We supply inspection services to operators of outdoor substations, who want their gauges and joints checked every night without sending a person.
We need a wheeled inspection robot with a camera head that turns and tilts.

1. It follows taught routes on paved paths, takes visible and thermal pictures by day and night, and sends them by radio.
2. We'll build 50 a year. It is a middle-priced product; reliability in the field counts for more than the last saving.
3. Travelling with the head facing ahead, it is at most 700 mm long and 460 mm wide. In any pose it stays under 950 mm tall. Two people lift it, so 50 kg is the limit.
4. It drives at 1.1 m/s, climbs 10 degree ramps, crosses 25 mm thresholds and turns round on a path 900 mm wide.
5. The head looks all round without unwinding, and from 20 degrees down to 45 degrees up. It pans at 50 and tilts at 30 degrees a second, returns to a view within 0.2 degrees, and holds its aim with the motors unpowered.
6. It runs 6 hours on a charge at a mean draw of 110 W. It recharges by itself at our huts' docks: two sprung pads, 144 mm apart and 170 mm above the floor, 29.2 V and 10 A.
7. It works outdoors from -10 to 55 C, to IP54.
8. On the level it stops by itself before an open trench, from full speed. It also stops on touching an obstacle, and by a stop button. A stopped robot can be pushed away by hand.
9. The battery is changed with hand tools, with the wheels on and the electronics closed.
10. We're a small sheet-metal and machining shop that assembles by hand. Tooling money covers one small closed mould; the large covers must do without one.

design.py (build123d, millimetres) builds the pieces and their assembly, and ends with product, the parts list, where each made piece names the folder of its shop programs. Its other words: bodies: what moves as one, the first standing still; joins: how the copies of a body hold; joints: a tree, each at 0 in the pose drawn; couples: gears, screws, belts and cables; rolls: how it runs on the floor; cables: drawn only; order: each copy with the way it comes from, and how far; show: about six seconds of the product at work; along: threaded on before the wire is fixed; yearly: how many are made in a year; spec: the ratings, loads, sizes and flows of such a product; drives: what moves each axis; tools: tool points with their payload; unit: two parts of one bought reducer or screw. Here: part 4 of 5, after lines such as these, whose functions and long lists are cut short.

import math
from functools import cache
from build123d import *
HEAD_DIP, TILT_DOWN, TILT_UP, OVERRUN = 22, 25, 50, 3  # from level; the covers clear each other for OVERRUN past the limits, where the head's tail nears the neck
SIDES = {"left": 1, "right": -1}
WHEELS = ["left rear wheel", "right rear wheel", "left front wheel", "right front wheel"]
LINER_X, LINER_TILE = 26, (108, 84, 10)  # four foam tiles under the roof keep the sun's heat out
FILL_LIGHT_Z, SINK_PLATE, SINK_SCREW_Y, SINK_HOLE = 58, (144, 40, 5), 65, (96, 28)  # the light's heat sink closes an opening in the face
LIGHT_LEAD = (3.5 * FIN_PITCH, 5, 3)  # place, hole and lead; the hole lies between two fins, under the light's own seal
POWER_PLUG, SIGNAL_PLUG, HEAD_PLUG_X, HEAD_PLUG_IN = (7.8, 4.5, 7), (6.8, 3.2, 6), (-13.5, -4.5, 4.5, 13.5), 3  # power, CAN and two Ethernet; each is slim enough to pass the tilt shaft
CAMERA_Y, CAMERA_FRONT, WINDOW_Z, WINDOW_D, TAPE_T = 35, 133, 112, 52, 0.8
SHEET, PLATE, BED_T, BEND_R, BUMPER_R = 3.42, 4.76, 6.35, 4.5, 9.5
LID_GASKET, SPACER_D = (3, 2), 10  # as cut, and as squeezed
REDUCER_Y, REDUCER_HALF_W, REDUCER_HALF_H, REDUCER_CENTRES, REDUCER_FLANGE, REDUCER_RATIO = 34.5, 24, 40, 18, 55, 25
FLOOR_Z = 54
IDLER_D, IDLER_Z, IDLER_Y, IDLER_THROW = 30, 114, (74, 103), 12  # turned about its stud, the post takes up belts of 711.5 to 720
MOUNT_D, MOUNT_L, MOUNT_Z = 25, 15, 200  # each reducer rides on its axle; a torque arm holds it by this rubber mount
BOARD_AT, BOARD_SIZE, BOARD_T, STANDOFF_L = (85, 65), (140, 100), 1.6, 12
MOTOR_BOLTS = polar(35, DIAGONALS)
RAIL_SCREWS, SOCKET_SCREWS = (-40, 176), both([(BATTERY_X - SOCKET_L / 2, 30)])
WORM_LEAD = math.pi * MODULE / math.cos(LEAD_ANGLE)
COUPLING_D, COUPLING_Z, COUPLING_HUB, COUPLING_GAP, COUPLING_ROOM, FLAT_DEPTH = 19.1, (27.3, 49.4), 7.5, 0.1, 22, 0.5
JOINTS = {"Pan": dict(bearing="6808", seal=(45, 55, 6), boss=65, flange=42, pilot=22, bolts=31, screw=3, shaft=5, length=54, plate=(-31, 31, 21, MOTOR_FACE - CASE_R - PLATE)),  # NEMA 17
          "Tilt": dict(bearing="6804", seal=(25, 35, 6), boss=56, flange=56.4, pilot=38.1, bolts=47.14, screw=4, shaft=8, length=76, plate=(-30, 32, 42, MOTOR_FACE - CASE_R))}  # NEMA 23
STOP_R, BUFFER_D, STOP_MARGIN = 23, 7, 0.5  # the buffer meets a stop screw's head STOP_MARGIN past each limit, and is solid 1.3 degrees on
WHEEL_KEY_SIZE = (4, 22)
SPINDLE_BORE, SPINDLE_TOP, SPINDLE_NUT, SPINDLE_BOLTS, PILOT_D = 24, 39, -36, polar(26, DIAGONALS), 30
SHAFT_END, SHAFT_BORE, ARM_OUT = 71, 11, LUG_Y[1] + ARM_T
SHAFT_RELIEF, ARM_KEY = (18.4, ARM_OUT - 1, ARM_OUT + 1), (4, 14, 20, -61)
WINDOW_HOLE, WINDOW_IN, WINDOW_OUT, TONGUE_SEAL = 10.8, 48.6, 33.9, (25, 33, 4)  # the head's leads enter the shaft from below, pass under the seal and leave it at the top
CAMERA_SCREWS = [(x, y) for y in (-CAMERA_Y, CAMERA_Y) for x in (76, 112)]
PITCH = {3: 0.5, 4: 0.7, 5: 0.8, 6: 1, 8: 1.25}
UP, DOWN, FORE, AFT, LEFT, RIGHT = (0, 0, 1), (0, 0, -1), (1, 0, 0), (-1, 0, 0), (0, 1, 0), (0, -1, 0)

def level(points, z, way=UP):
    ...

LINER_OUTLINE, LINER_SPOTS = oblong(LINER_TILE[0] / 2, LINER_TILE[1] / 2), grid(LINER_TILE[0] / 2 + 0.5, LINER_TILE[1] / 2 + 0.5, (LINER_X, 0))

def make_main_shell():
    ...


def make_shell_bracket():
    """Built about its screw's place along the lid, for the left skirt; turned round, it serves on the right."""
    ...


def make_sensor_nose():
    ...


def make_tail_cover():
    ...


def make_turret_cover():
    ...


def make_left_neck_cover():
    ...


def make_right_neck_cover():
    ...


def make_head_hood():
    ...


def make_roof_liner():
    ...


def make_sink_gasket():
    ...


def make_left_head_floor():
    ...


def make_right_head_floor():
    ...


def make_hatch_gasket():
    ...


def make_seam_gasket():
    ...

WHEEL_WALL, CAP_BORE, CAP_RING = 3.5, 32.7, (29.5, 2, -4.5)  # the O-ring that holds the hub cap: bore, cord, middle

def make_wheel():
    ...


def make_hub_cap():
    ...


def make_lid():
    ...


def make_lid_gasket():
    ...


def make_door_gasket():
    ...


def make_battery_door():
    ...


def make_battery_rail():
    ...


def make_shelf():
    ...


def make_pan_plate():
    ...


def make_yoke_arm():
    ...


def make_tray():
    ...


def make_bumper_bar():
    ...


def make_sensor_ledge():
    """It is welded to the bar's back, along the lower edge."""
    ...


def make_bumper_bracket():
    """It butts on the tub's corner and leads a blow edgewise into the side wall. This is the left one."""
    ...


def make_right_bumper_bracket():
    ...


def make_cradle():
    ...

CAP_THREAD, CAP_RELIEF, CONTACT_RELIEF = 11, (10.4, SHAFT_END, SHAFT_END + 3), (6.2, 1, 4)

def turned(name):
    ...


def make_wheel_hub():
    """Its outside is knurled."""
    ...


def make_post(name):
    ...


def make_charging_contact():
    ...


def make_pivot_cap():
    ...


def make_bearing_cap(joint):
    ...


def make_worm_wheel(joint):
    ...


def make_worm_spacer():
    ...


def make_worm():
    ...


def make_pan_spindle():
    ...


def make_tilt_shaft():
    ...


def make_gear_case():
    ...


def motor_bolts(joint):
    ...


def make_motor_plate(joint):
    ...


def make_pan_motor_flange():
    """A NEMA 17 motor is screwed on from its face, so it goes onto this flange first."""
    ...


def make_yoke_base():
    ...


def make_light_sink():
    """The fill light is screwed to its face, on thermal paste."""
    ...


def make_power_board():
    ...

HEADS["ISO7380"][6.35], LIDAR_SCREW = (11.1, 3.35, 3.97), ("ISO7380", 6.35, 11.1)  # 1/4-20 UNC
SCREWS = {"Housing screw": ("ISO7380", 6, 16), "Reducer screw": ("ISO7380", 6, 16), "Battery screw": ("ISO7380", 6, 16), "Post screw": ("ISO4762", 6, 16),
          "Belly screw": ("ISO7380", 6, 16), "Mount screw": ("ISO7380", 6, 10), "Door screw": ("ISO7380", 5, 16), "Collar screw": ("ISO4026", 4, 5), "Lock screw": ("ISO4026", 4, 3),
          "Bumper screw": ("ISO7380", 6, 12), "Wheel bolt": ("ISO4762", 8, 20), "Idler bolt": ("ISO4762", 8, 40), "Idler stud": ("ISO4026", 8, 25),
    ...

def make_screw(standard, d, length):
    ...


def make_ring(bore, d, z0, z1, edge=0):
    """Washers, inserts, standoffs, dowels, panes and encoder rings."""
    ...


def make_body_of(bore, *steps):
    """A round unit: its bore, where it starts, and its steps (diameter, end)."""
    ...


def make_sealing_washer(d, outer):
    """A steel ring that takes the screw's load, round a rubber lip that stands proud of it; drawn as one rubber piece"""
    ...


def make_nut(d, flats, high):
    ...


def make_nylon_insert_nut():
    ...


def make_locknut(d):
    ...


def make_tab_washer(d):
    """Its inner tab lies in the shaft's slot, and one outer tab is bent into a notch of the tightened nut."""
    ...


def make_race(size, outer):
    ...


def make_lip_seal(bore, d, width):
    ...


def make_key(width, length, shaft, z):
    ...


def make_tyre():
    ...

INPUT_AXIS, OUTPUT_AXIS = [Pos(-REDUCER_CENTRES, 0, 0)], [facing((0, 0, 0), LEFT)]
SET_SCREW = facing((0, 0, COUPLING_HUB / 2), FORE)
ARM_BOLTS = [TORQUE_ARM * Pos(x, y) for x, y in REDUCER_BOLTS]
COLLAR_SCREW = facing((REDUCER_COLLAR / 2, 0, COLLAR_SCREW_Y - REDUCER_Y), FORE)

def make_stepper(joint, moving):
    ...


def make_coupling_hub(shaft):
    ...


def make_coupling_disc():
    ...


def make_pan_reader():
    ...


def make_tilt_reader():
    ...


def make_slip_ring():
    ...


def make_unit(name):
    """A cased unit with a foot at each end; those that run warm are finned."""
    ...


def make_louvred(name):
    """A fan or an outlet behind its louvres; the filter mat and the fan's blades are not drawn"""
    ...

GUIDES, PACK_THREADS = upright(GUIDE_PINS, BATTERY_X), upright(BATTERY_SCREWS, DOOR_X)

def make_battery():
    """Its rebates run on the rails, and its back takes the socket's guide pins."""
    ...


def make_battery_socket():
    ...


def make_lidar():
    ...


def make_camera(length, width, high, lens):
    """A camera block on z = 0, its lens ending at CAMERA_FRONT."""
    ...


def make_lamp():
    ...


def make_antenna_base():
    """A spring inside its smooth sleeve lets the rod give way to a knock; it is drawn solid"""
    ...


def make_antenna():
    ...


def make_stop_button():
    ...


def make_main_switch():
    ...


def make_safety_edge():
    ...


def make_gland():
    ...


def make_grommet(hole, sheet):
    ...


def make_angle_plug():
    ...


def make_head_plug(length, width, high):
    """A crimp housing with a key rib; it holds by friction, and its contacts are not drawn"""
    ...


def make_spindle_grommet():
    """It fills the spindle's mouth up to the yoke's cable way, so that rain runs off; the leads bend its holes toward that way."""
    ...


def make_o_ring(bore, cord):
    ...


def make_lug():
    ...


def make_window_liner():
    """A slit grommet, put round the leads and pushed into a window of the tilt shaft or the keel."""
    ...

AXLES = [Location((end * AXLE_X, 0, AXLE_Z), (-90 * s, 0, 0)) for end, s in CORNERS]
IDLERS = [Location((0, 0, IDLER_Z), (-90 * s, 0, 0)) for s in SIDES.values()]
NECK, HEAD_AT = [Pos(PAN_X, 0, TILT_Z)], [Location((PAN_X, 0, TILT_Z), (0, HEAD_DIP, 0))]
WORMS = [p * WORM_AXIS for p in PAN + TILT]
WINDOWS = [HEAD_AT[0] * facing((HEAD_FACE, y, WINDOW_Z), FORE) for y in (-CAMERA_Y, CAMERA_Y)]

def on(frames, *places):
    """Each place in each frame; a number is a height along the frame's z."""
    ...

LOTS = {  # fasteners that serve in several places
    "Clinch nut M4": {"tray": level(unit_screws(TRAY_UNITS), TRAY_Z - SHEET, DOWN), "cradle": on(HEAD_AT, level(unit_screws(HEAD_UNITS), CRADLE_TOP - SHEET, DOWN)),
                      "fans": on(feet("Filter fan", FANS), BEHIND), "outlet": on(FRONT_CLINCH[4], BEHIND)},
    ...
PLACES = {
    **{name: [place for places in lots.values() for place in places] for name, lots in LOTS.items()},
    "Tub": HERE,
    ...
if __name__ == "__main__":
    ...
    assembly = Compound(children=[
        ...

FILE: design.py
        *[at * make_body_of(8.2, IDLER_Y[0], (14, IDLER_Y[0] + 1), (12, IDLER_Y[1] - 1), (14, IDLER_Y[1])) for at in PLACES["Idler sleeve"]],  # Idler sleeve
        *[at * make_ring(12.06, IDLER_D, IDLER_Y[0] + 1.1, IDLER_Y[1] - 1.1, 0.3) for at in PLACES["Idler roller"]],  # Idler roller
        *[at * make_screw(*SCREWS["Idler bolt"]) for at in PLACES["Idler bolt"]],  # Idler bolt
        *[at * make_screw(*SCREWS["Idler stud"]) for at in PLACES["Idler stud"]],  # Idler stud
        *[at * make_sealing_washer(8, 14) for at in PLACES["Sealing washer M8"]],  # Sealing washer M8
        *[at * make_nylon_insert_nut() for at in PLACES["Idler nut"]],  # Idler nut
        *[at * make_wheel_hub() for at in PLACES["Wheel hub"]],  # Wheel hub
        *[at * make_wheel() for at in PLACES["Wheel"]],  # Wheel
        *[at * make_tyre() for at in PLACES["Tyre"]],  # Tyre
        *[at * make_ring(8.4, 27, 0, 3) for at in PLACES["Hub washer"]],  # Hub washer
        *[at * make_screw(*SCREWS["Wheel bolt"]) for at in PLACES["Wheel bolt"]],  # Wheel bolt
        *[at * make_hub_cap() for at in PLACES["Hub cap"]],  # Hub cap
        *[at * make_o_ring(*CAP_RING[:2]) for at in PLACES["Cap ring"]],  # Cap ring
        *[at * turned("Contact insulator") for at in PLACES["Contact insulator"]],  # Contact insulator
        *[at * make_charging_contact() for at in PLACES["Charging contact"]],  # Charging contact
        *[at * make_ring(8.4, 20, 0, 2) for at in PLACES["Insulating washer"]],  # Insulating washer
        *[at * make_nut(8, 13, 6.8) for at in PLACES["Contact nut"]],  # Contact nut
        *[at * make_lug() for at in PLACES["Contact lug"]],  # Contact lug
        *[at * make_nut(8, 13, 4) for at in PLACES["Lug nut"]],  # Lug nut
        *[at * make_gland() for at in PLACES["Cable gland"]],  # Cable gland
        *[at * make_nut(12, 15, 3) for at in PLACES["Gland nut"]],  # Gland nut
        *[at * make_bumper_bracket() for at in PLACES["Bumper bracket"]],  # Bumper bracket
        *[at * make_right_bumper_bracket() for at in PLACES["Right bumper bracket"]],  # Right bumper bracket
        *[at * make_bumper_bar() for at in PLACES["Bumper bar"]],  # Bumper bar
        *[at * make_sensor_ledge() for at in PLACES["Sensor ledge"]],  # Sensor ledge
        *[at * make_safety_edge() for at in PLACES["Safety edge"]],  # Safety edge
        *[at * make_screw(*SCREWS["Bumper screw"]) for at in PLACES["Bumper screw"]],  # Bumper screw
        *[at * make_unit("Drop sensor") for at in PLACES["Drop sensor"]],  # Drop sensor
        *[at * make_battery_rail() for at in PLACES["Battery rail"]],  # Battery rail
        *[at * make_battery_socket() for at in PLACES["Battery socket"]],  # Battery socket
        *[at * make_screw(*SCREWS["Belly screw"]) for at in PLACES["Belly screw"]],  # Belly screw
        *[at * make_battery() for at in PLACES["Battery"]],  # Battery
        *[at * make_battery_door() for at in PLACES["Battery door"]],  # Battery door
        *[at * make_door_gasket() for at in PLACES["Door gasket"]],  # Door gasket
        *[at * make_screw(*SCREWS["Door screw"]) for at in PLACES["Door screw"]],  # Door screw
        *[at * make_screw(*SCREWS["Battery screw"]) for at in PLACES["Battery screw"]],  # Battery screw
        *[at * make_louvred("Filter fan") for at in PLACES["Filter fan"]],  # Filter fan
        *[at * make_louvred("Air outlet") for at in PLACES["Air outlet"]],  # Air outlet
        *[at * make_tray() for at in PLACES["Tray"]],  # Tray
        *[at * make_sealing_washer(5, 10) for at in PLACES["Sealing washer M5"]],  # Sealing washer M5
        *[at * make_screw(*SCREWS["Tray screw"]) for at in PLACES["Tray screw"]],  # Tray screw
        *[at * make_grommet(30, SHEET) for at in PLACES["Tray grommet"]],  # Tray grommet
        *[at * make_ring(3, 4.2, 0, STANDOFF_L) for at in PLACES["Standoff"]],  # Standoff
        *[at * make_power_board() for at in PLACES["Power board"]],  # Power board
        *[at * make_screw(*SCREWS["Board screw"]) for at in PLACES["Board screw"]],  # Board screw
        *[at * make_unit("Servo driver") for at in PLACES["Servo driver"]],  # Servo driver
        *[at * make_unit("Contactor") for at in PLACES["Contactor"]],  # Contactor
        *[at * make_body_of(0, -36, (22, 0), (28, 3), (23, 18)) for at in PLACES["Main fuse"]],  # Main fuse
        *[at * make_body_of(0, -36, (22, 0), (28, 3), (23, 18)) for at in PLACES["Board fuse"]],  # Board fuse
        *[at * make_body_of(0, -36, (22, 0), (28, 3), (23, 18)) for at in PLACES["Charge fuse"]],  # Charge fuse
        *[at * make_unit("Charge diode") for at in PLACES["Charge diode"]],  # Charge diode
        *[at * make_unit("Reserve battery") for at in PLACES["Reserve battery"]],  # Reserve battery
        *[at * make_unit("Computer") for at in PLACES["Computer"]],  # Computer
        *[at * make_unit("Converter") for at in PLACES["Converter"]],  # Converter
        *[at * make_unit("Router") for at in PLACES["Router"]],  # Router
        *[at * make_unit("Inertial unit") for at in PLACES["Inertial unit"]],  # Inertial unit
        *[at * make_unit("Loudspeaker") for at in PLACES["Loudspeaker"]],  # Loudspeaker
        *[at * make_unit("Camera converter") for at in PLACES["Camera converter"]],  # Camera converter
        *[at * make_screw(*SCREWS["Unit screw"]) for at in PLACES["Unit screw"]],  # Unit screw
        *[at * make_lid_gasket() for at in PLACES["Lid gasket"]],  # Lid gasket
        *[at * make_ring(5.3, SPACER_D, 0, LID_GASKET[1]) for at in PLACES["Gasket spacer"]],  # Gasket spacer
        *[at * make_lid() for at in PLACES["Lid"]],  # Lid
        *[at * make_screw(*SCREWS["Lid screw"]) for at in PLACES["Lid screw"]],  # Lid screw
        *[at * make_body_of(0, -16, (16, 0), (21, 3), (12, 12)) for at in PLACES["Panel socket"]],  # Panel socket
        *[at * make_angle_plug() for at in PLACES["Angle plug"]],  # Angle plug
        *[at * make_post("Long post") for at in PLACES["Long post"]],  # Long post
        *[at * make_shelf() for at in PLACES["Shelf"]],  # Shelf
        *[at * make_grommet(26, PLATE) for at in PLACES["Shelf grommet"]],  # Shelf grommet
        *[at * make_post("Short post") for at in PLACES["Short post"]],  # Short post
        *[at * make_screw(*SCREWS["Post screw"]) for at in PLACES["Post screw"]],  # Post screw
        *[at * make_ring(0, 4, 0, 10, 0.3) for at in PLACES["Lidar dowel"]],  # Lidar dowel
        *[at * make_lidar() for at in PLACES["Lidar"]],  # Lidar
        *[at * make_screw(*LIDAR_SCREW) for at in PLACES["Lidar screw"]],  # Lidar screw
        *[at * make_slip_ring() for at in PLACES["Slip ring stator"]],  # Slip ring stator
        *[at * make_body_of(0, 13, (8, 16), (12, 38), (8, 49)) for at in PLACES["Slip ring rotor"]],  # Slip ring rotor
        *[at * make_ring(7.7, SPINDLE_BORE + 0.6, 44, 49, 0.5) for at in PLACES["Slip ring bush"]],  # Slip ring bush
        *[at * make_screw(*SCREWS["Slip ring screw"]) for at in PLACES["Slip ring screw"]],  # Slip ring screw
        *[at * make_pan_plate() for at in PLACES["Pan plate"]],  # Pan plate
        *[at * make_gear_case() for at in PLACES["Gear case"]],  # Gear case
        *[at * make_bearing_cap("Pan") for at in PLACES["Pan bearing cap"]],  # Pan bearing cap
        *[at * make_race("6808", True) for at in PLACES["Pan bearing outer ring"]],  # Pan bearing outer ring
        *[at * make_race("6808", False) for at in PLACES["Pan bearing inner ring"]],  # Pan bearing inner ring
        *[at * make_lip_seal(*JOINTS["Pan"]["seal"]) for at in PLACES["Pan seal"]],  # Pan seal
        *[at * make_worm_wheel("Pan") for at in PLACES["Pan worm wheel"]],  # Pan worm wheel
        *[at * make_motor_plate("Pan") for at in PLACES["Pan motor plate"]],  # Pan motor plate
        *[at * make_stepper("Pan", False) for at in PLACES["Pan motor stator"]],  # Pan motor stator
        *[at * make_stepper("Pan", True) for at in PLACES["Pan motor rotor"]],  # Pan motor rotor
        *[at * turned("Pan sleeve") for at in PLACES["Pan sleeve"]],  # Pan sleeve
        *[at * make_bearing_cap("Tilt") for at in PLACES["Tilt bearing cap"]],  # Tilt bearing cap
        *[at * make_race("6804", True) for at in PLACES["Tilt bearing outer ring"]],  # Tilt bearing outer ring
        *[at * make_race("6804", False) for at in PLACES["Tilt bearing inner ring"]],  # Tilt bearing inner ring
        *[at * make_lip_seal(*JOINTS["Tilt"]["seal"]) for at in PLACES["Tilt seal"]],  # Tilt seal
        *[at * make_worm_wheel("Tilt") for at in PLACES["Tilt worm wheel"]],  # Tilt worm wheel
        *[at * make_motor_plate("Tilt") for at in PLACES["Tilt motor plate"]],  # Tilt motor plate
        *[at * make_stepper("Tilt", False) for at in PLACES["Tilt motor stator"]],  # Tilt motor stator
        *[at * make_stepper("Tilt", True) for at in PLACES["Tilt motor rotor"]],  # Tilt motor rotor
        *[at * turned("Tilt sleeve") for at in PLACES["Tilt sleeve"]],  # Tilt sleeve
        *[at * make_worm() for at in PLACES["Worm"]],  # Worm
        *[at * make_race("608", True) for at in PLACES["Worm bearing outer ring"]],  # Worm bearing outer ring
        *[at * make_race("608", False) for at in PLACES["Worm bearing inner ring"]],  # Worm bearing inner ring
        *[at * make_coupling_hub(8) for at in PLACES["Coupling hub 8"]],  # Coupling hub 8
        *[at * make_coupling_hub(5) for at in PLACES["Coupling hub 5"]],  # Coupling hub 5
        *[at * make_coupling_disc() for at in PLACES["Coupling disc"]],  # Coupling disc
        *[at * make_screw(*SCREWS["Set screw"]) for at in PLACES["Set screw"]],  # Set screw
        *[at * make_worm_spacer() for at in PLACES["Worm spacer"]],  # Worm spacer
        *[at * make_screw(*SCREWS["Lock screw"]) for at in PLACES["Lock screw"]],  # Lock screw
        *[at * make_screw(*SCREWS["Cap screw"]) for at in PLACES["Cap screw"]],  # Cap screw
        *[at * make_screw(*SCREWS["Pan plate screw"]) for at in PLACES["Pan plate screw"]],  # Pan plate screw
        *[at * make_screw(*SCREWS["Motor plate screw"]) for at in PLACES["Motor plate screw"]],  # Motor plate screw
        *[at * make_pan_motor_flange() for at in PLACES["Pan motor flange"]],  # Pan motor flange
        *[at * make_screw(*SCREWS["Pan motor screw"]) for at in PLACES["Pan motor screw"]],  # Pan motor screw
        *[at * make_screw(*SCREWS["Flange screw"]) for at in PLACES["Flange screw"]],  # Flange screw
        *[at * make_screw(*SCREWS["Tilt motor screw"]) for at in PLACES["Tilt motor screw"]],  # Tilt motor screw
        *[at * make_pan_spindle() for at in PLACES["Pan spindle"]],  # Pan spindle
        *[at * make_spindle_grommet() for at in PLACES["Spindle grommet"]],  # Spindle grommet
        *[at * make_key(*WHEEL_KEY_SIZE, 20, 0) for at in PLACES["Wheel key"]],  # Wheel key
        *[at * make_tab_washer(40) for at in PLACES["Tab washer MB8"]],  # Tab washer MB8
        *[at * make_locknut(40) for at in PLACES["Locknut M40"]],  # Locknut M40
        *[at * make_ring(45.05, 56, 0, 5) for at in PLACES["Pan encoder ring"]],  # Pan encoder ring
        *[at * make_pan_reader() for at in PLACES["Pan encoder head"]],  # Pan encoder head
        *[at * make_ring(25.05, 32, 0, 5) for at in PLACES["Tilt encoder ring"]],  # Tilt encoder ring
        *[at * make_tilt_reader() for at in PLACES["Tilt encoder head"]],  # Tilt encoder head
        *[at * make_screw(*SCREWS["Encoder screw"]) for at in PLACES["Encoder screw"]],  # Encoder screw
        *[at * make_yoke_base() for at in PLACES["Yoke base"]],  # Yoke base
        *[at * make_screw(*SCREWS["Yoke screw"]) for at in PLACES["Yoke screw"]],  # Yoke screw
        *[at * make_yoke_arm() for at in PLACES["Yoke arm"]],  # Yoke arm
        *[at * make_screw(*SCREWS["Arm screw"]) for at in PLACES["Arm screw"]],  # Arm screw
        *[at * make_tilt_shaft() for at in PLACES["Tilt shaft"]],  # Tilt shaft
        *[at * make_window_liner() for at in PLACES["Window liner"]],  # Window liner
        *[at * make_key(*ARM_KEY) for at in PLACES["Arm key"]],  # Arm key
        *[at * make_ring(0, 6, 0, 20, 0.4) for at in PLACES["Stop pin"]],  # Stop pin
        *[at * make_ring(5.8, BUFFER_D, 10, 20) for at in PLACES["Tilt buffer"]],  # Tilt buffer
        *[at * make_screw(*SCREWS["Stop screw"]) for at in PLACES["Stop screw"]],  # Stop screw
        *[at * make_cradle() for at in PLACES["Cradle"]],  # Cradle
        *[at * make_camera(89, 50, 60, 44) for at in PLACES["Zoom camera"]],  # Zoom camera
        *[at * make_camera(72, 46, 54, 40) for at in PLACES["Thermal camera"]],  # Thermal camera
        *[at * make_left_head_floor() for at in PLACES["Left head floor"]],  # Left head floor
        *[at * make_right_head_floor() for at in PLACES["Right head floor"]],  # Right head floor
        *[at * make_lip_seal(*TONGUE_SEAL) for at in PLACES["Tongue seal"]],  # Tongue seal
        *[at * make_louvred("Head outlet") for at in PLACES["Head outlet"]],  # Head outlet
        *[at * make_louvred("Filter fan") for at in PLACES["Head fan"]],  # Head fan
        *[at * make_unit("Head socket") for at in PLACES["Head socket"]],  # Head socket
        *[at * make_head_plug(*POWER_PLUG) for at in PLACES["Power plug"]],  # Power plug
        *[at * make_head_plug(*SIGNAL_PLUG) for at in PLACES["Signal plug"]],  # Signal plug
        *[at * make_unit("Light driver") for at in PLACES["Light driver"]],  # Light driver
        *[at * make_seam_gasket() for at in PLACES["Seam gasket"]],  # Seam gasket
        *[at * make_hatch_gasket() for at in PLACES["Hatch gasket"]],  # Hatch gasket
        *[at * make_light_sink() for at in PLACES["Light sink"]],  # Light sink
        *[at * make_sink_gasket() for at in PLACES["Sink gasket"]],  # Sink gasket
        *[at * make_screw(*SCREWS["Sink screw"]) for at in PLACES["Sink screw"]],  # Sink screw
        *[at * make_unit("Fill light") for at in PLACES["Fill light"]],  # Fill light
        *[at * make_body_of(LIGHT_LEAD[2], -1, (LIGHT_LEAD[1] + 0.3, SINK_PLATE[2])) for at in PLACES["Light grommet"]],  # Light grommet
        *[at * make_roof_liner() for at in PLACES["Roof liner"]],  # Roof liner
        *[at * make_screw(*SCREWS["Keel screw"]) for at in PLACES["Keel screw"]],  # Keel screw
        *[at * make_head_hood() for at in PLACES["Head hood"]],  # Head hood
        *[at * make_ring(WINDOW_D - 10, WINDOW_D, 0, TAPE_T) for at in PLACES["Window tape"]],  # Window tape
        *[at * make_ring(0, WINDOW_D, TAPE_T, TAPE_T + 3) for at in PLACES["Glass window"]],  # Glass window
        *[at * make_ring(0, WINDOW_D, TAPE_T, TAPE_T + 3) for at in PLACES["Germanium window"]],  # Germanium window
        *[at * make_screw(*SCREWS["Head screw"]) for at in PLACES["Head screw"]],  # Head screw
        *[at * make_ring(4, 5, -8, 0) for at in PLACES["Insert M4"]],  # Insert M4
        *[at * make_left_neck_cover() for at in PLACES["Left neck cover"]],  # Left neck cover
        *[at * make_right_neck_cover() for at in PLACES["Right neck cover"]],  # Right neck cover
        *[at * make_screw(*SCREWS["Cheek screw"]) for at in PLACES["Cheek screw"]],  # Cheek screw
        *[at * make_pivot_cap() for at in PLACES["Pivot cap"]],  # Pivot cap
        *[at * make_main_shell() for at in PLACES["Main shell"]],  # Main shell
        *[at * make_shell_bracket() for at in PLACES["Shell bracket"]],  # Shell bracket
        *[at * make_sensor_nose() for at in PLACES["Sensor nose"]],  # Sensor nose
        *[at * make_tail_cover() for at in PLACES["Tail cover"]],  # Tail cover
        *[at * make_ring(5, 6, -10, 0) for at in PLACES["Insert M5"]],  # Insert M5
        *[at * make_ring(5.3, 15, 0, 1.2) for at in PLACES["Shell washer"]],  # Shell washer
        *[at * make_screw(*SCREWS["Shell screw"]) for at in PLACES["Shell screw"]],  # Shell screw
        *[at * make_turret_cover() for at in PLACES["Turret cover"]],  # Turret cover
        *[at * make_screw(*SCREWS["Turret screw"]) for at in PLACES["Turret screw"]],  # Turret screw
        *[at * make_ring(0, 20, -16, -2, 0.5) for at in PLACES["Microphone"]],  # Microphone
        *[at * make_body_of(0, -14, (18, 0), (22, 1.5)) for at in PLACES["Ultrasonic sensor"]],  # Ultrasonic sensor
        *[at * make_antenna_base() for at in PLACES["Antenna socket"]],  # Antenna socket
        *[at * make_antenna() for at in PLACES["Antenna"]],  # Antenna
        *[at * make_nut(16, 19, 4) for at in PLACES["Panel nut M16"]],  # Panel nut M16
        *[at * turned("Lamp collar") for at in PLACES["Lamp collar"]],  # Lamp collar
        *[at * make_lamp() for at in PLACES["Status lamp"]],  # Status lamp
        *[at * make_nut(22, 26, 4) for at in PLACES["Panel nut M22"]],  # Panel nut M22
        *[at * make_stop_button() for at in PLACES["Stop button"]],  # Stop button
        *[at * make_body_of(0, -34, (22, 0), (29, 4), (20, 6)) for at in PLACES["Release button"]],  # Release button
        *[at * make_main_switch() for at in PLACES["Main switch"]],  # Main switch
        *[at * make_body_of(0, -20, (16, 0), (21, 3), (15, 12)) for at in PLACES["Service socket"]],  # Service socket
    ])


# ================================================================ the product
BLUE, POWDER, ANODISED, BLACK_PLASTIC, RUBBER = "#6b9bd2 paint", "dark grey paint", "anodised aluminium", "black plastic", "black rubber"
ALUMINIUM, SHEET_ALUMINIUM, SHAFT_STEEL, STAINLESS = "aluminium 6061-T6", "aluminium 5052-H32", "alloy steel 42CrMo4", "stainless steel 303"
REDUCER = "right-angle hypoid gearbox reducer for a 60 flange, 25:1, 85 % efficient, 35 N m, hollow output 14"
DRIVE_MOTOR = "brushless servo motor 24 V 200 W 3000 rpm 0.64 N m, 60 flange, with Hall sensors, 1000-line encoder and spring brake 1.3 N m, 8 W"
PAN_MOTOR = "closed-loop stepper motor NEMA 17, 0.4 N m, 24 V 1.5 A, with encoder and CAN driver, IP65, shaft cut to 10"
TILT_MOTOR = "closed-loop stepper motor NEMA 23, 1.0 N m, 24 V 2.5 A, with encoder and CAN driver, shaft cut to 10"
PAN_ENCODER, TILT_ENCODER = (f"absolute magnetic ring encoder, bore {bore}, 5 V, potted" for bore in (45, 25))
IDLER, SLIP_RING = "belt idler roller 30 x 27 on ball bearings", "capsule slip ring 22 mm, 4 x 5 A, CAN and 2 x Ethernet, IP65, rotor leads 500 long"
WORM_WHEEL = "throated worm wheel, module 1, 60 teeth, for a single-start 16 worm, finish-bored {} with keyway"
M12_CODINGS = "a set of seven: one T-coded 12 A, one Y-coded 4 x 6 A with 4 signal poles, one X-coded, four A-coded"


def made(name, material, finish, **more):
    return {"folder": name.lower().replace(" ", "_"), "material": material, "finish": finish, **more}


def bought(what, finish=None, grams=None, **more):
    return {key: value for key, value in {"bought": what, "finish": finish, "grams": grams, **more}.items() if value}


def thread(male, d, pitch, z0, z1):
    return {"male": male, "d": d, "pitch": pitch, "from": [0, 0, z0], "to": [0, 0, z1]}


def tapped_holes(d, depth, places):
    return [{"male": False, "d": d, "pitch": PITCH[d], "from": list(p.position), "to": list((p * Pos(0, 0, -depth)).position)} for p in places]


IN_PLASTIC = ("Shell screw", "Turret screw")  # thread lock would crack the shell
SOFT_TIPPED = ("Lock screw",)  # a steel tip would dent the eccentric
CAMERA_THREADS = tapped_holes(4, 8, level([(x, 0) for x, _ in CAMERA_SCREWS[:2]], 0, DOWN))
PIECES = {
    "Tub": made("Tub", SHEET_ALUMINIUM, POWDER),
    "Front plate": made("Front plate", SHEET_ALUMINIUM, POWDER),
    "Rear plate": made("Rear plate", SHEET_ALUMINIUM, POWDER),
    "Torque arm": made("Torque arm", SHEET_ALUMINIUM, "aluminium"),
    "Battery rail": made("Battery rail", ALUMINIUM, ANODISED),
    "Battery door": made("Battery door", SHEET_ALUMINIUM, POWDER),
    "Door gasket": made("Door gasket", "foam", RUBBER),
    "Bearing housing": made("Bearing housing", ALUMINIUM, ANODISED),
    "Bearing spacer": made("Bearing spacer", STAINLESS, "stainless steel"),
    "Rear axle": made("Rear axle", SHAFT_STEEL, "zinc steel"),
    "Front axle": made("Front axle", SHAFT_STEEL, "zinc steel"),
    "Idler post": made("Idler post", ALUMINIUM, ANODISED),
    "Wheel hub": made("Wheel hub", ALUMINIUM, "aluminium"),
    "Wheel": made("Wheel", "PA6-GF30", BLACK_PLASTIC),
    "Hub cap": made("Hub cap", "PA12", "white plastic"),
    "Contact insulator": made("Contact insulator", "acetal (POM)", BLACK_PLASTIC),
    "Charging contact": made("Charging contact", "brass C360", "nickel"),
    "Bumper bracket": made("Bumper bracket", SHEET_ALUMINIUM, POWDER),
    "Right bumper bracket": made("Right bumper bracket", SHEET_ALUMINIUM, POWDER),
    "Bumper bar": made("Bumper bar", SHEET_ALUMINIUM, "#33507e paint"),
    "Sensor ledge": made("Sensor ledge", SHEET_ALUMINIUM, "#33507e paint"),
    "Tray": made("Tray", SHEET_ALUMINIUM, "aluminium"),
    "Power board": made("Power board", "FR4", "green plastic"),
    "Lid gasket": made("Lid gasket", "foam", RUBBER),
    "Lid": made("Lid", SHEET_ALUMINIUM, "aluminium"),
    "Long post": made("Long post", ALUMINIUM, ANODISED),
    "Shelf": made("Shelf", SHEET_ALUMINIUM, "aluminium"),
    "Short post": made("Short post", ALUMINIUM, ANODISED),
    "Pan plate": made("Pan plate", SHEET_ALUMINIUM, "aluminium"),
    "Gear case": made("Gear case", ALUMINIUM, ANODISED),
    "Pan bearing cap": made("Pan bearing cap", ALUMINIUM, ANODISED),
    "Pan motor plate": made("Pan motor plate", ALUMINIUM, ANODISED),
    "Pan sleeve": made("Pan sleeve", STAINLESS, "stainless steel"),
    "Tilt bearing cap": made("Tilt bearing cap", ALUMINIUM, ANODISED),
    "Tilt motor plate": made("Tilt motor plate", ALUMINIUM, ANODISED),
    "Tilt sleeve": made("Tilt sleeve", STAINLESS, "stainless steel"),
    "Worm": made("Worm", SHAFT_STEEL, "steel"),
    "Worm spacer": made("Worm spacer", ALUMINIUM, "aluminium"),
    "Pan motor flange": made("Pan motor flange", SHEET_ALUMINIUM, "aluminium"),
    "Pan spindle": made("Pan spindle", STAINLESS, "stainless steel"),
    "Yoke base": made("Yoke base", ALUMINIUM, ANODISED),
    "Yoke arm": made("Yoke arm", "aluminium 7075-T6", ANODISED),
    "Tilt shaft": made("Tilt shaft", STAINLESS, "stainless steel", threads=[thread(False, 12, 1, s * SHAFT_END, s * (SHAFT_END - CAP_THREAD)) for s in (1, -1)]),
    "Cradle": made("Cradle", SHEET_ALUMINIUM, "aluminium"),
    "Left head floor": made("Left head floor", "PA12", BLUE),
    "Right head floor": made("Right head floor", "PA12", BLUE),
    "Head hood": made("Head hood", "PA12", BLUE),
    "Roof liner": made("Roof liner", "foam", "grey rubber"),
    "Light sink": made("Light sink", ALUMINIUM, ANODISED),
    "Left neck cover": made("Left neck cover", "PA12", BLUE),
    "Right neck cover": made("Right neck cover", "PA12", BLUE),
    "Pivot cap": made("Pivot cap", ALUMINIUM, "#4a4c5c paint", threads=[thread(True, 12, 1, SHAFT_END - 9, SHAFT_END)]),
    "Main shell": made("Main shell", "ASA", BLUE),
    "Shell bracket": made("Shell bracket", "PA12", "white plastic"),
    "Sensor nose": made("Sensor nose", "PA12", BLUE),
    "Tail cover": made("Tail cover", "PA12", BLUE),
    "Turret cover": made("Turret cover", "PA12", BLUE),
    "Lamp collar": made("Lamp collar", "acetal (POM)", BLACK_PLASTIC),
    "Clinch nut M6": bought("CLINCH M6"),
    "Clinch nut M5": bought("CLINCH M5"),
    "Clinch nut M4": bought("CLINCH M4"),
    "Reducer case": bought(REDUCER, "aluminium", 880, threads=tapped_holes(6, 12, ARM_BOLTS) + tapped_holes(4, 8, on(INPUT_AXIS, level(MOTOR_BOLTS, REDUCER_FLANGE)))),
    "Reducer output": bought(REDUCER, "steel", 280, threads=tapped_holes(4, 4.7, [COLLAR_SCREW])),
    "Rubber mount": bought("rubber-steel mount 25 x 15, M6 stud and M6 hole, 500 N", RUBBER, 22, threads=[thread(True, 6, 1, 0, -6), thread(False, 6, 1, MOUNT_L, MOUNT_L - 7)]),
    "Reducer input": bought(REDUCER, "steel", 45),
    "Drive motor stator": bought(DRIVE_MOTOR, "black paint", 1050),
    "Drive motor rotor": bought(DRIVE_MOTOR, "steel", 400),
    "Sealing washer M6": bought("bonded sealing washer M6, NBR", RUBBER, 0.3, material="rubber NBR"),
    "Axle bearing outer ring": bought("BEARING 6004"),
    "Axle bearing inner ring": bought("BEARING 6004"),
    "Circlip": bought("circlip DIN 472 42 x 1.75", "blackened steel", 5, material="spring steel", flexible=True),
    "Axle seal": bought("lip seal 25 x 42 x 7 NBR", RUBBER, 12, material="rubber NBR"),
    "Axle key": bought("parallel key DIN 6885 A 6 x 6 x 22", "steel", 6),
    "Reducer key": bought("parallel key DIN 6885 A 5 x 5 x 32", "steel", 6),
    "Rear pulley": bought("timing pulley HTD 5M, 30 teeth, 25 wide, flanged, bore 20 with keyway", "aluminium", 115),
    "Front pulley": bought("timing pulley HTD 5M, 30 teeth, 25 wide, plain, bore 20 with keyway", "aluminium", 105),
    "Tab washer MB4": bought("tab washer DIN 5406 MB4", "steel", 3),
    "Locknut M20": bought("locknut DIN 981 KM4 M20x1", "steel", 19, threads=[thread(False, 20, 1, 0, 6)]),
    "Belt": bought("timing belt HTD 715-5M-25, 5 mm pitch", RUBBER, 65, material="rubber CR"),
    "Idler sleeve": bought(IDLER, "steel", 20),
    "Idler roller": bought(IDLER, "aluminium", 55),
    "Sealing washer M8": bought("bonded sealing washer M8, NBR", RUBBER, 0.5, material="rubber NBR"),
    "Idler nut": bought("ISO7040 M8"),
    "Tyre": bought("solid rubber tyre 200 x 50", "#2b2b2b rubber", 520, material="rubber NR"),
    "Hub washer": bought("shaft end washer 8.4 x 27 x 3", "steel", 12),
    "Cap ring": bought("ORING 29.5x2", RUBBER),
    "Insulating washer": bought("insulating washer PA6 8.4 x 20 x 2", "white plastic", 1, material="PA6"),
    "Contact nut": bought("ISO4032 M8"),
    "Contact lug": bought("angled ring terminal M8 for 4 mm2", "nickel", 4, material="copper"),
    "Lug nut": bought("ISO4035 M8"),
    "Cable gland": bought("cable gland M12x1.5, IP68", BLACK_PLASTIC, 5, threads=[thread(True, 12, 1.5, 0, -8)]),
    "Gland nut": bought("gland locknut M12x1.5", BLACK_PLASTIC, 1, threads=[thread(False, 12, 1.5, 0, 3)]),
    "Safety edge": bought("safety edge switch strip 76 x 9, normally closed, 24 V 2 A", RUBBER, 260, material="rubber EPDM"),
    "Drop sensor": bought("sealed infrared ground ranger, 0.05 to 1 m, 100 Hz, 24 V 0.5 W, CAN, IP67", BLACK_PLASTIC, 15),
    "Filter fan": bought("filter fan 60 mm, 24 V 3 W, 18 m3/h through its mat, IP54", BLACK_PLASTIC, 90),
    "Air outlet": bought("louvred outlet filter 150 x 40, IP54", BLACK_PLASTIC, 35),
    "Battery socket": bought("blind-mate drawer socket, 2 x 50 A and 8 poles, with guide pins", BLACK_PLASTIC, 140, threads=tapped_holes(6, 14, level(SOCKET_SCREWS, FLOOR_Z, DOWN))),
    "Battery": bought("slide-in LiFePO4 battery pack 25.6 V 30 Ah with protection board (BMS), thermistor and warming film", "#24407a paint", 6800, threads=tapped_holes(6, 14, PACK_THREADS)),
    "Sealing washer M5": bought("bonded sealing washer M5, NBR", RUBBER, 0.2, material="rubber NBR"),
    "Tray grommet": bought("rubber grommet for a 30 hole", RUBBER, 4, material="rubber EPDM"),
    "Standoff": bought("STANDOFF M3x12"),
    "Servo driver": bought("brushless servo driver 24 V 15 A, 30 A peak, CAN, with quick-stop and forward-limit inputs and a brake chopper", "black paint", 330),
    "Contactor": bought("DC contactor 50 A, coil 24 V 4 W", BLACK_PLASTIC, 190),
    "Main fuse": bought("fuse 40 A 32 V in a sealed panel holder M22x1, IP67", BLACK_PLASTIC, 40, threads=[thread(True, 22, 1, -1, -14)]),
    "Board fuse": bought("fuse 10 A 32 V in a sealed panel holder M22x1, IP67", BLACK_PLASTIC, 35, threads=[thread(True, 22, 1, -1, -14)]),
    "Charge fuse": bought("fuse 15 A 32 V in a sealed panel holder M22x1, IP67", BLACK_PLASTIC, 35, threads=[thread(True, 22, 1, -1, -14)]),
    "Charge diode": bought("potted ideal diode module, blocks 60 V, 30 A, 3 milliohm", BLACK_PLASTIC, 25),
    "Reserve battery": bought("LiFePO4 reserve pack 25.6 V 0.6 Ah with protection board (BMS)", BLACK_PLASTIC, 200),
    "Computer": bought("fanless industrial computer 12 V 25 W with CAN", "dark grey paint", 1100),
    "Converter": bought("isolated DC-DC converter 24 V to 12 V 100 W", "aluminium", 130),
    "Router": bought("two-antenna radio router with 5-port Ethernet switch, 12 V 6 W, IP65", "dark grey paint", 300),
    "Inertial unit": bought("inertial measurement unit, CAN, 12 V 0.5 W, IP65", "orange paint", 45),
    "Camera converter": bought("potted DC-DC converter 24 V to 12 V 18 W", BLACK_PLASTIC, 30),
    "Gasket spacer": bought("spacer ring 5.3 x 10 x 2", "stainless steel", 0.9),
    "Loudspeaker": bought("weatherproof loudspeaker 8 ohm 5 W, IP65", BLACK_PLASTIC, 130),
    "Panel socket": bought(f"coded M12 panel socket for an M16 hole, with its seal, IP67; {M12_CODINGS}", "nickel", 20, threads=[thread(True, 16, 1, -1, -14), thread(True, 12, 1, 3, 12)]),
    "Angle plug": bought(f"coded M12 angle plug with coupling nut, IP67; {M12_CODINGS}", BLACK_PLASTIC, 18, threads=[thread(False, 12, 1, 3, 12.5)]),
    "Shelf grommet": bought("rubber grommet for a 26 hole", RUBBER, 3, material="rubber EPDM"),
    "Lidar dowel": bought("ISO2338 4x10"),
    "Lidar": bought("16-line lidar, 12 V 8 W, Ethernet", "#1c1c20 plastic", 830, threads=[thread(False, 6.35, 1.27, 0, 7.1)]),
    "Lidar screw": bought("button head screw 1/4-20 x 7/16 A2, thread lock", "stainless steel", 4, threads=[thread(True, 6.35, 1.27, 0, -11.1)]),
    "Slip ring stator": bought(SLIP_RING, BLACK_PLASTIC, 45),
    "Slip ring rotor": bought(SLIP_RING, BLACK_PLASTIC, 15),
    "Slip ring bush": bought("rubber bush for an 8 shaft in a 24 bore", RUBBER, 2, material="rubber NBR"),
    "Pan bearing outer ring": bought("ball bearing 6808-2RS 40x52x7", "steel", 21),
    "Pan bearing inner ring": bought("ball bearing 6808-2RS 40x52x7", "steel", 12),
    "Pan seal": bought("lip seal 45 x 55 x 6 NBR", RUBBER, 7, material="rubber NBR"),
    "Pan motor stator": bought(PAN_MOTOR, "black paint", 270, threads=tapped_holes(3, 4.5, level(motor_bolts("Pan"), 0, DOWN))),
    "Pan motor rotor": bought(PAN_MOTOR, "steel", 80),
    "Tilt bearing outer ring": bought("BEARING 6804"),
    "Tilt bearing inner ring": bought("BEARING 6804"),
    "Tilt seal": bought("lip seal 25 x 35 x 6 NBR", RUBBER, 7, material="rubber NBR"),
    "Tilt motor stator": bought(TILT_MOTOR, "black paint", 680),
    "Tilt motor rotor": bought(TILT_MOTOR, "steel", 220),
    "Worm bearing outer ring": bought("BEARING 608"),
    "Worm bearing inner ring": bought("BEARING 608"),
    "Coupling hub 8": bought("Oldham coupling hub 19, bore 8", "aluminium", 5, threads=tapped_holes(4, 6, on([SET_SCREW], COUPLING_D / 2))),
    "Coupling hub 5": bought("Oldham coupling hub 19, bore 5", "aluminium", 5, threads=tapped_holes(4, 7, on([SET_SCREW], COUPLING_D / 2))),
    "Coupling disc": bought("Oldham coupling disc 19, 1.7 N m", BLACK_PLASTIC, 2, material="acetal (POM)"),
    "Pan worm wheel": bought(WORM_WHEEL.format(40), "bronze", 230, material="phosphor bronze"),
    "Tilt worm wheel": bought(WORM_WHEEL.format(20), "bronze", 270, material="phosphor bronze"),
    "Spindle grommet": bought("slit rubber grommet for a 24 bore and two 4.5 leads", RUBBER, 4, material="rubber EPDM"),
    "Wheel key": bought("parallel key DIN 6885 A 4 x 4 x 22", "steel", 2.6),
    "Tab washer MB8": bought("tab washer DIN 5406 MB8", "steel", 11),
    "Locknut M40": bought("locknut DIN 981 KM8 M40x1.5", "steel", 85, threads=[thread(False, 40, 1.5, 0, 9)]),
    "Pan encoder ring": bought(PAN_ENCODER, "dark grey plastic", 25),
    "Pan encoder head": bought(PAN_ENCODER, BLACK_PLASTIC, 10),
    "Tilt encoder ring": bought(TILT_ENCODER, "dark grey plastic", 10),
    "Tilt encoder head": bought(TILT_ENCODER, BLACK_PLASTIC, 12),
    "Window liner": bought("slit rubber grommet for a 10.8 hole and two 4.5 leads", RUBBER, 0.4, material="rubber EPDM"),
    "Tongue seal": bought("lip seal 25 x 33 x 4 NBR", RUBBER, 3, material="rubber NBR"),
    "Seam gasket": bought("self-adhesive closed-cell foam tape 2.5 x 0.9", RUBBER, 0.2, material="foam"),

    "Hatch gasket": bought("self-adhesive closed-cell foam strip 3 x 3", RUBBER, 1, material="foam"),
    "Sink gasket": bought("self-adhesive closed-cell foam strip 3 x 2", RUBBER, 0.3, material="foam"),
    "Light grommet": bought("rubber sleeve grommet for a 5 hole and a 3 lead", RUBBER, 0.1, material="rubber EPDM"),
    "Head fan": bought("filter fan 60 mm, 24 V 3 W, 18 m3/h through its mat, with thermostat 35 C, IP54", BLACK_PLASTIC, 90),
    "Head outlet": bought("louvred outlet filter 96 x 38, IP54", BLACK_PLASTIC, 20),
    "Head socket": bought("potted distribution block with four keyed sockets and flying leads, 24 V 4 A", BLACK_PLASTIC, 20),
    "Power plug": bought("keyed crimp plug, 3 poles, 2 mm pitch, 4 A", "white plastic", 0.3),
    "Signal plug": bought("keyed crimp plug, 4 poles, 1.25 mm pitch", "white plastic", 0.15),
    "Light driver": bought("potted constant-current LED driver, 24 V in, 0.5 A out, with on/off and dimming input", BLACK_PLASTIC, 15),
    "Fill light": bought("LED fill light 12 V 6 W, aluminium case 72 x 22 x 8 with two feet, IP67", "#b4c4c4 plastic", 30),
    "Arm key": bought("parallel key DIN 6885 A 4 x 4 x 14", "steel", 1.6),
    "Stop pin": bought("ISO2338 6x20"),
    "Tilt buffer": bought("rubber sleeve for a 6 pin, 7 x 10", RUBBER, 0.3, material="rubber NBR"),
    "Zoom camera": bought("30x zoom camera block 1920 x 1080, 12 V 5 W, Ethernet", "black paint", 330, threads=CAMERA_THREADS),
    "Thermal camera": bought("thermal camera 640 x 480, 25 mm lens, 12 V 3 W, Ethernet", "dark grey paint", 300, threads=CAMERA_THREADS),
    "Window tape": bought("ring of acrylic foam tape 42 x 52 x 0.8", RUBBER, 1, material="foam"),
    "Glass window": bought("coated glass window 52 x 3", "clear", 16, material="glass"),
    "Germanium window": bought("germanium window 52 x 3", "#2a2433 plastic", 34, material="glass"),
    "Insert M4": bought("INSERT M4x8"),
    "Insert M5": bought("INSERT M5x10"),
    "Shell washer": bought("large washer ISO 7093 5.3 x 15 x 1.2", "stainless steel", 1.4),
    "Microphone": bought("weatherproof microphone capsule 20 x 14, 5 V", BLACK_PLASTIC, 8),
    "Ultrasonic sensor": bought("sealed ultrasonic ranger 18 mm, 5 V", BLACK_PLASTIC, 12),
    "Antenna socket": bought("sprung antenna bulkhead base M16x1", "nickel", 55, threads=[thread(True, 16, 1, -2, -18), thread(True, 12, 1, 32, 41)]),
    "Antenna": bought("glass-fibre rod antenna 2.4 / 5.8 GHz, 20 x 200", "#d9d5cb plastic", 75, threads=[thread(False, 12, 1, 32, 42)]),
    "Panel nut M16": bought("panel nut M16x1", "nickel", 4, threads=[thread(False, 16, 1, 0, 4)]),
    "Status lamp": bought("LED dome lamp 24 V 1 W, M22x1", "#b4c4c4 plastic", 35, threads=[thread(True, 22, 1, -1, -28)]),
    "Panel nut M22": bought("panel nut M22x1", BLACK_PLASTIC, 3, threads=[thread(False, 22, 1, 0, 4)]),
    "Stop button": bought("emergency stop button 22 mm, two NC contacts, 24 V 3 A, IP65", "red plastic", 55, threads=[thread(True, 22, 1, -1, -14)]),
    "Release button": bought("brake release push button 22 mm, two NO contacts, 24 V 3 A, IP65", "yellow plastic", 40, threads=[thread(True, 22, 1, -1, -14)]),
    "Main switch": bought("main switch 22 mm, 32 V 10 A, IP65", BLACK_PLASTIC, 45, threads=[thread(True, 22, 1, -1, -14)]),
    "Service socket": bought("sealed service socket M16, 8 poles", "nickel", 25, threads=[thread(True, 16, 1, -1, -14)]),
    **{name: bought(f"{standard} M{d}x{length} A2" + (", nylon patch" if name in IN_PLASTIC else ", thread lock") + ", nylon tip" * (name in SOFT_TIPPED), "stainless steel")
       for name, (standard, d, length) in SCREWS.items()}}


def every(*names):
    return [f"{name}-{k + 1}" for name in names for k in range(len(PLACES[name]))]


def some(name, first, last=None):
    return [f"{name}-{k}" for k in range(first, (last or first) + 1)]


def used(name, *where):
    """The copies of a fastener that serve in those places."""
    uses = [use for use, places in LOTS[name].items() for _ in places]
    return [copy for copy, use in zip(every(name), uses) if use in where]


def share(k, parts, *names):
    """Of each piece's copies, the k-th of so many equal lots."""
    return [copy for name in names for n in [len(PLACES[name]) // parts] for copy in every(name)[k * n:(k + 1) * n]]


def axle(k, piece="axle"):
    return f"Rear {piece}-{k + 1}" if k < 2 else f"Front {piece}-{k - 1}"


def way_of(place, sign=1):
    return [round(sign * v, 6) for v in Plane(place).z_dir]


def put(copies, way=None, travel=40, **more):
    return {"put": [copies] if isinstance(copies, str) else copies, **({"from": list(way), "travel": travel} if way else {}), **more}


def driven_in(copies, travel=None):
    """Screws, nuts and inserts come in along their own z; those that share a way go in one step."""
    ways = {}
    for copy in copies:
        name, _, k = copy.rpartition("-")
        ways.setdefault((tuple(way_of(PLACES[name][int(k) - 1])), travel or SCREWS.get(name, (0, 0, 12))[2] + 4), []).append(copy)
    return [put(lot, way, far) for (way, far), lot in ways.items()]


def group(name, steps, way=None, travel=None, **more):
    return [{"group": name, "steps": steps}, put("@" + name, way, travel, **more)]


def bearing(name, k):
    return [f"{name} bearing {race} ring-{k}" for race in ("outer", "inner")]


def opposite(way):
    return [-v for v in way]


HUBS = [("Coupling hub 8-1", "Coupling hub 5-1"), ("Coupling hub 8-2", "Coupling hub 8-3")]
BODIES = {
    "chassis": ["Tub-1"],
    **{wheel: [axle(k), axle(k, "pulley"), f"Tab washer MB4-{k + 1}", f"Locknut M20-{k + 1}"] + [f"{name}-{k + 1}" for name in ("Reducer key", "Reducer output", "Collar screw") if k < 2]
       + share(k, 4, "Axle bearing inner ring", "Bearing spacer", "Axle key", "Wheel hub", "Wheel", "Tyre", "Hub washer", "Wheel bolt", "Hub cap", "Cap ring") for k, wheel in enumerate(WHEELS)},
    **{f"{side} rotor": share(k, 2, "Drive motor rotor", "Reducer input") for k, side in enumerate(SIDES)},
    **{f"{side} idler": share(k, 2, "Idler roller") for k, side in enumerate(SIDES)},
    "neck": every("Pan spindle", "Pan worm wheel", "Pan bearing inner ring", "Pan sleeve", "Wheel key", "Tab washer MB8", "Locknut M40", "Pan encoder ring", "Slip ring rotor", "Slip ring bush", "Spindle grommet", "Yoke base", "Yoke screw",
                  "Yoke arm", "Arm screw", "Tilt shaft", "Tilt worm wheel", "Tilt bearing inner ring", "Tilt sleeve", "Tilt encoder ring", "Arm key", "Stop pin", "Tilt buffer",
                  "Left neck cover", "Right neck cover", "Cheek screw", "Pivot cap") + some("Window liner", 1, 2) + ["Tab washer MB4-5", "Locknut M20-5"],
    "head": every("Tilt bearing cap", "Tilt bearing outer ring", "Tilt seal", "Tilt motor plate", "Tilt motor stator", "Tilt motor screw", "Tilt encoder head", "Stop screw", "Cradle", "Camera converter",
                  "Zoom camera", "Thermal camera", "Left head floor", "Right head floor", "Head hood", "Window tape", "Glass window", "Germanium window", "Head screw", "Keel screw",
                  "Tongue seal", "Seam gasket", "Hatch gasket", "Head fan", "Head outlet", "Roof liner", "Head socket", "Power plug", "Signal plug",
                  "Fill light", "Light driver", "Light sink", "Light grommet", "Sink gasket", "Sink screw") + ["Window liner-3"]
    + share(1, 2, "Gear case", "Worm bearing outer ring", "Worm spacer", "Lock screw", "Motor plate screw") + some("Cap screw", 6, 15) + some("Encoder screw", 3, 5) + used("Insert M4", "left floor", "right floor", "hood")
    + used("Clinch nut M4", "cradle") + used("Unit screw", "cradle", "floors", "head outlet", "head fan", "light"),
    **{f"{joint.lower()} worm": share(k, 2, "Worm", "Worm bearing inner ring", "Coupling disc", "Set screw") + [*HUBS[k], f"{joint} motor rotor-1"] for k, joint in enumerate(JOINTS)}}


def joined(how, copies, *others):
    """The copies, in equal lots, each joined to one of the others."""
    return [[copy, others[k * len(others) // len(copies)], how] for k, copy in enumerate(copies)]


JOINS = [
    *joined("weld", every("Front plate", "Rear plate"), "Tub-1"),  # weld also fills the four grooves between the flanges' bends, dressed flat for the gasket; it is not drawn
    *joined("press", every("Clinch nut M6") + used("Clinch nut M4", "fans"), "Tub-1"), *joined("press", some("Clinch nut M5", 15, 18) + used("Clinch nut M4", "outlet"), "Front plate-1"),
    *joined("press", some("Clinch nut M5", 1, 10), "Lid-1"), *joined("press", used("Clinch nut M4", "cradle"), "Cradle-1"),
    *joined("press", some("Clinch nut M5", 11, 14) + used("Clinch nut M4", "tray") + every("Standoff"), "Tray-1"),
    *joined("press", every("Axle bearing outer ring"), *every("Bearing housing")), *joined("press", every("Axle seal"), *every("Bearing housing")),
    *joined("press", every("Axle bearing inner ring"), *map(axle, range(4))),
    *joined("overmould", every("Wheel"), *every("Wheel hub")), *joined("glue", every("Tyre"), *every("Wheel")), ["Safety edge-1", "Bumper bar-1", "glue"], ["Sensor ledge-1", "Bumper bar-1", "weld"],
    # These rubber parts hold by their squeeze, and come off by hand
    *joined("press", every("Cap ring"), *every("Hub cap")), *joined("press", every("Cap ring"), *every("Wheel")), ["Tilt buffer-1", "Stop pin-1", "press"],
    ["Slip ring bush-1", "Pan spindle-1", "press"], ["Slip ring bush-1", "Slip ring rotor-1", "press"], ["Spindle grommet-1", "Pan spindle-1", "press"],
    *joined("press", some("Window liner", 1, 2), "Tilt shaft-1"), ["Window liner-3", "Left head floor-1", "press"], ["Light grommet-1", "Light sink-1", "press"],
    *joined("press", every("Power plug", "Signal plug"), "Head socket-1"), ["Door gasket-1", "Battery door-1", "glue"], *joined("glue", every("Roof liner", "Sink gasket"), "Head hood-1"),
    *joined("glue", every("Tongue seal"), "Left head floor-1", "Right head floor-1"), *joined("glue", every("Seam gasket", "Hatch gasket"), "Left head floor-1"),
    *joined("press", every("Lidar dowel"), "Shelf-1"), ["Stop pin-1", "Tilt shaft-1", "press"],
    *joined("press", every("Worm bearing inner ring")[1::2], *every("Worm")),
    *[join for k, (joint, shaft) in enumerate((("Pan", "Pan spindle-1"), ("Tilt", "Tilt shaft-1"))) for join in (
        *joined("press", every(f"{joint} bearing outer ring"), *every(f"{joint} bearing cap")), *joined("press", every(f"{joint} seal"), *every(f"{joint} bearing cap")),
        *joined("press", every(f"{joint} bearing inner ring"), shaft), [f"{joint} encoder ring-1", f"{joint} sleeve-1", "glue"])],
    *joined("glue", every("Sensor nose", "Shell bracket"), "Main shell-1"), *joined("glue", every("Ultrasonic sensor"), "Sensor nose-1", "Tail cover-1"), ["Microphone-1", "Turret cover-1", "glue"],
    *joined("glue", every("Window tape"), "Head hood-1"), *joined("glue", every("Glass window", "Germanium window"), *every("Window tape")),
    # The inserts are melted in with a hot tip
    *joined("press", some("Insert M5", 1, 8), *every("Shell bracket")), *joined("press", some("Insert M5", 9, 12), "Tail cover-1"), *joined("press", used("Insert M4", "turret"), "Turret cover-1"),
    *joined("press", used("Insert M4", "left floor", "right floor"), "Left head floor-1", "Right head floor-1"), *joined("press", used("Insert M4", "hood"), "Head hood-1")]


def gearmotor_steps(k):
    steps = [put(share(k, 2, "Reducer case", "Reducer output", "Reducer input")), put(share(k, 2, "Drive motor stator", "Drive motor rotor"), UP), *driven_in(share(k, 2, "Drive motor screw"), 100),
             put(f"Torque arm-{k + 1}", AFT), *driven_in(share(k, 2, "Reducer screw")), *driven_in([f"Rubber mount-{k + 1}"])]
    return group(f"gearmotor {k + 1}", steps, UP, 230) + driven_in([f"Sealing washer M6-{k + 7}"]) + driven_in([f"Mount screw-{k + 1}"])


def cartridge_steps(k):
    out, n = way_of(AXLES[k]), k + 1
    steps = [put(f"Bearing housing-{n}"), put(bearing("Axle", 2 * n - 1), out, 45), put(f"Bearing spacer-{n}", out), put(bearing("Axle", 2 * n), out), put(f"Circlip-{n}", out),
             put(axle(k), out, 145), put(f"Axle seal-{n}", out, 50), put(share(k, 4, "Axle key"), FORE),
             put(axle(k, "pulley"), opposite(out), 105), put(f"Tab washer MB4-{n}", opposite(out), 70), put(f"Locknut M20-{n}", opposite(out), 70), *[put(f"Reducer key-{n}", FORE)] * (k < 2)]
    # The flange is bedded in anaerobic sealant, which is not drawn
    return group(f"cartridge {n}", steps, out, 150) + driven_in(share(k, 4, "Housing screw")) + driven_in([f"Collar screw-{n}"] * (k < 2))


def idler_steps(k):
    steps = [put(f"Idler post-{k + 1}"), put(share(k, 2, "Idler sleeve", "Idler roller"), way_of(IDLERS[k], -1)), *driven_in([f"Idler bolt-{k + 1}"])]
    belt = put(f"Belt-{k + 1}", in_place="wound")  # the endless belt is laid slack in the tub first, and the cartridges are pushed through it
    return [belt, *group(f"idler {k + 1}", steps, UP, 170), *[step for name in ("Idler stud", "Sealing washer M8", "Idler nut") for step in driven_in([f"{name}-{k + 1}"])]]


def wheel_steps(k):
    out, n = way_of(AXLES[k]), k + 1
    steps = [put(f"Wheel hub-{n}"), put(f"Wheel-{n}", out, 60), put(f"Tyre-{n}", opposite(out), 60)]
    cap = [put(f"Hub cap-{n}"), put(f"Cap ring-{n}", opposite(out), 12)]
    return [*group(f"wheel {n}", steps, out, 70), put(f"Hub washer-{n}", out), *driven_in([f"Wheel bolt-{n}"], 40), *group(f"hub cap {n}", cap, out, 20)]


def cap_steps(joint, n, way):
    """A cap takes its bearing and seal, and slides onto the shaft from that way."""
    out = way_of(PLACES[f"{joint} bearing cap"][n - 1])
    return group(f"{joint} cap {n}", [put(f"{joint} bearing cap-{n}"), put(bearing(joint, n), opposite(out)), put(f"{joint} seal-{n}", out)], way, 110)


def gear_steps(k, joint, shaft, first, way, keyed):
    """Cap, key and wheel go onto the shaft, then the case with the worm's lower bearing; the worm is screwed in, and the eccentric set and locked; the motor follows."""
    n, along = k + 1, way_of(WORMS[k])
    worm = [put(f"Worm-{n}"), put(bearing("Worm", 2 * n), along), put(HUBS[k][0], along), *driven_in([f"Set screw-{2 * n - 1}"]), put(f"Coupling disc-{n}", along)]
    case = [put(f"Gear case-{n}"), put(bearing("Worm", 2 * n - 1), along, 70)]
    motor = [put(every(f"{joint} motor stator", f"{joint} motor rotor")), put(HUBS[k][1], opposite(along)), *driven_in([f"Set screw-{2 * n}"])]
    if joint == "Pan":
        motor += [put("Pan motor flange-1", opposite(along)), *driven_in(every("Pan motor screw"))]
    return [put(shaft), *cap_steps(joint, first, way), put(f"Wheel key-{n}", keyed), put(f"{joint} worm wheel-1", way, 90),
            *group(f"{joint} case", case, way, 90), *cap_steps(joint, 3 - first, way),
            *group(f"{joint} worm", worm, along, 70, lead=WORM_LEAD, at=list(WORMS[k].position)), put(f"Worm spacer-{n}", along), *driven_in([f"Lock screw-{n}"]),
            put(f"{joint} motor plate-1", along), *driven_in(share(k, 2, "Motor plate screw")),
            *group(f"{joint} motor", motor, along, 40), *driven_in(every("Flange screw" if joint == "Pan" else "Tilt motor screw"), 80)]


HEAD_UP, HEAD_FORE = way_of(HEAD_AT[0]), way_of(WINDOWS[0])
PAN_STEPS = [*gear_steps(0, "Pan", "Pan spindle-1", 1, DOWN, RIGHT), *driven_in(some("Cap screw", 1, 5)), put("Pan plate-1", DOWN), *driven_in(every("Pan plate screw")),
             put("Pan sleeve-1", DOWN), put("Pan encoder ring-1", DOWN), put("Tab washer MB8-1", DOWN), put("Locknut M40-1", DOWN), put("Pan encoder head-1", DOWN), *driven_in(some("Encoder screw", 1, 2))]
HEAD_STEPS = [
    *gear_steps(1, "Tilt", "Tilt shaft-1", 2, RIGHT, AFT), *driven_in(some("Cap screw", 6, 15)), *driven_in(every("Stop screw")), *driven_in(["Stop pin-1"]), *driven_in(["Tilt buffer-1"]),
    put("Tilt sleeve-1", RIGHT, 60), put("Tilt encoder ring-1", RIGHT, 50), put("Tilt encoder head-1", RIGHT, 50), *driven_in(some("Encoder screw", 3, 5)),
    *group("cameras", [put("Cradle-1"), *driven_in(used("Clinch nut M4", "cradle")), put("Camera converter-1", HEAD_UP), *driven_in(used("Unit screw", "cradle")),
                       put(every("Zoom camera", "Thermal camera"), HEAD_UP), *driven_in(some("Head screw", 5, 8))], FORE, 70), *driven_in(some("Head screw", 1, 4)),
    *[step for k, side in enumerate(SIDES) for step in group(f"{side} floor", [put(f"{side.title()} head floor-1"), *driven_in(used("Insert M4", f"{side} floor")),
                                                                             put(f"Tongue seal-{k + 1}", (0, SIDES[side], 0)), *[put("Seam gasket-1", RIGHT)] * (side == "left")], (0, SIDES[side], 0), 90)],
    *driven_in(some("Head screw", 9, 12) + every("Keel screw")), put("Hatch gasket-1", in_place="wound"),
    *driven_in(every("Head socket", "Light driver", "Head outlet"), 40), *driven_in(used("Unit screw", "floors", "head outlet")),
    put("Arm key-1", AFT), put("Yoke arm-1", LEFT), put("Yoke arm-2", RIGHT), put("Tab washer MB4-5", RIGHT), put("Locknut M20-5", RIGHT)]
HOOD_STEPS = [put("Head hood-1"), *driven_in(used("Insert M4", "hood")), put(every("Window tape", "Sink gasket"), HEAD_FORE, 80), put(every("Glass window", "Germanium window"), HEAD_FORE, 80),
              *[put(copy, path=[list(Vector(move).rotate(Axis.Y, HEAD_DIP)) for move in ((0, 0, -20), (LINER_X + 15 - x, -y, 0), (0, 0, -120))]) for copy, (x, y) in zip(every("Roof liner"), LINER_SPOTS)],
              *driven_in(["Head fan-1"], 35), *driven_in(used("Unit screw", "head fan"))]
LIGHT_STEPS = [put("Light sink-1"), put("Light grommet-1", HEAD_FORE), put("Fill light-1", HEAD_FORE), *driven_in(used("Unit screw", "light"))]
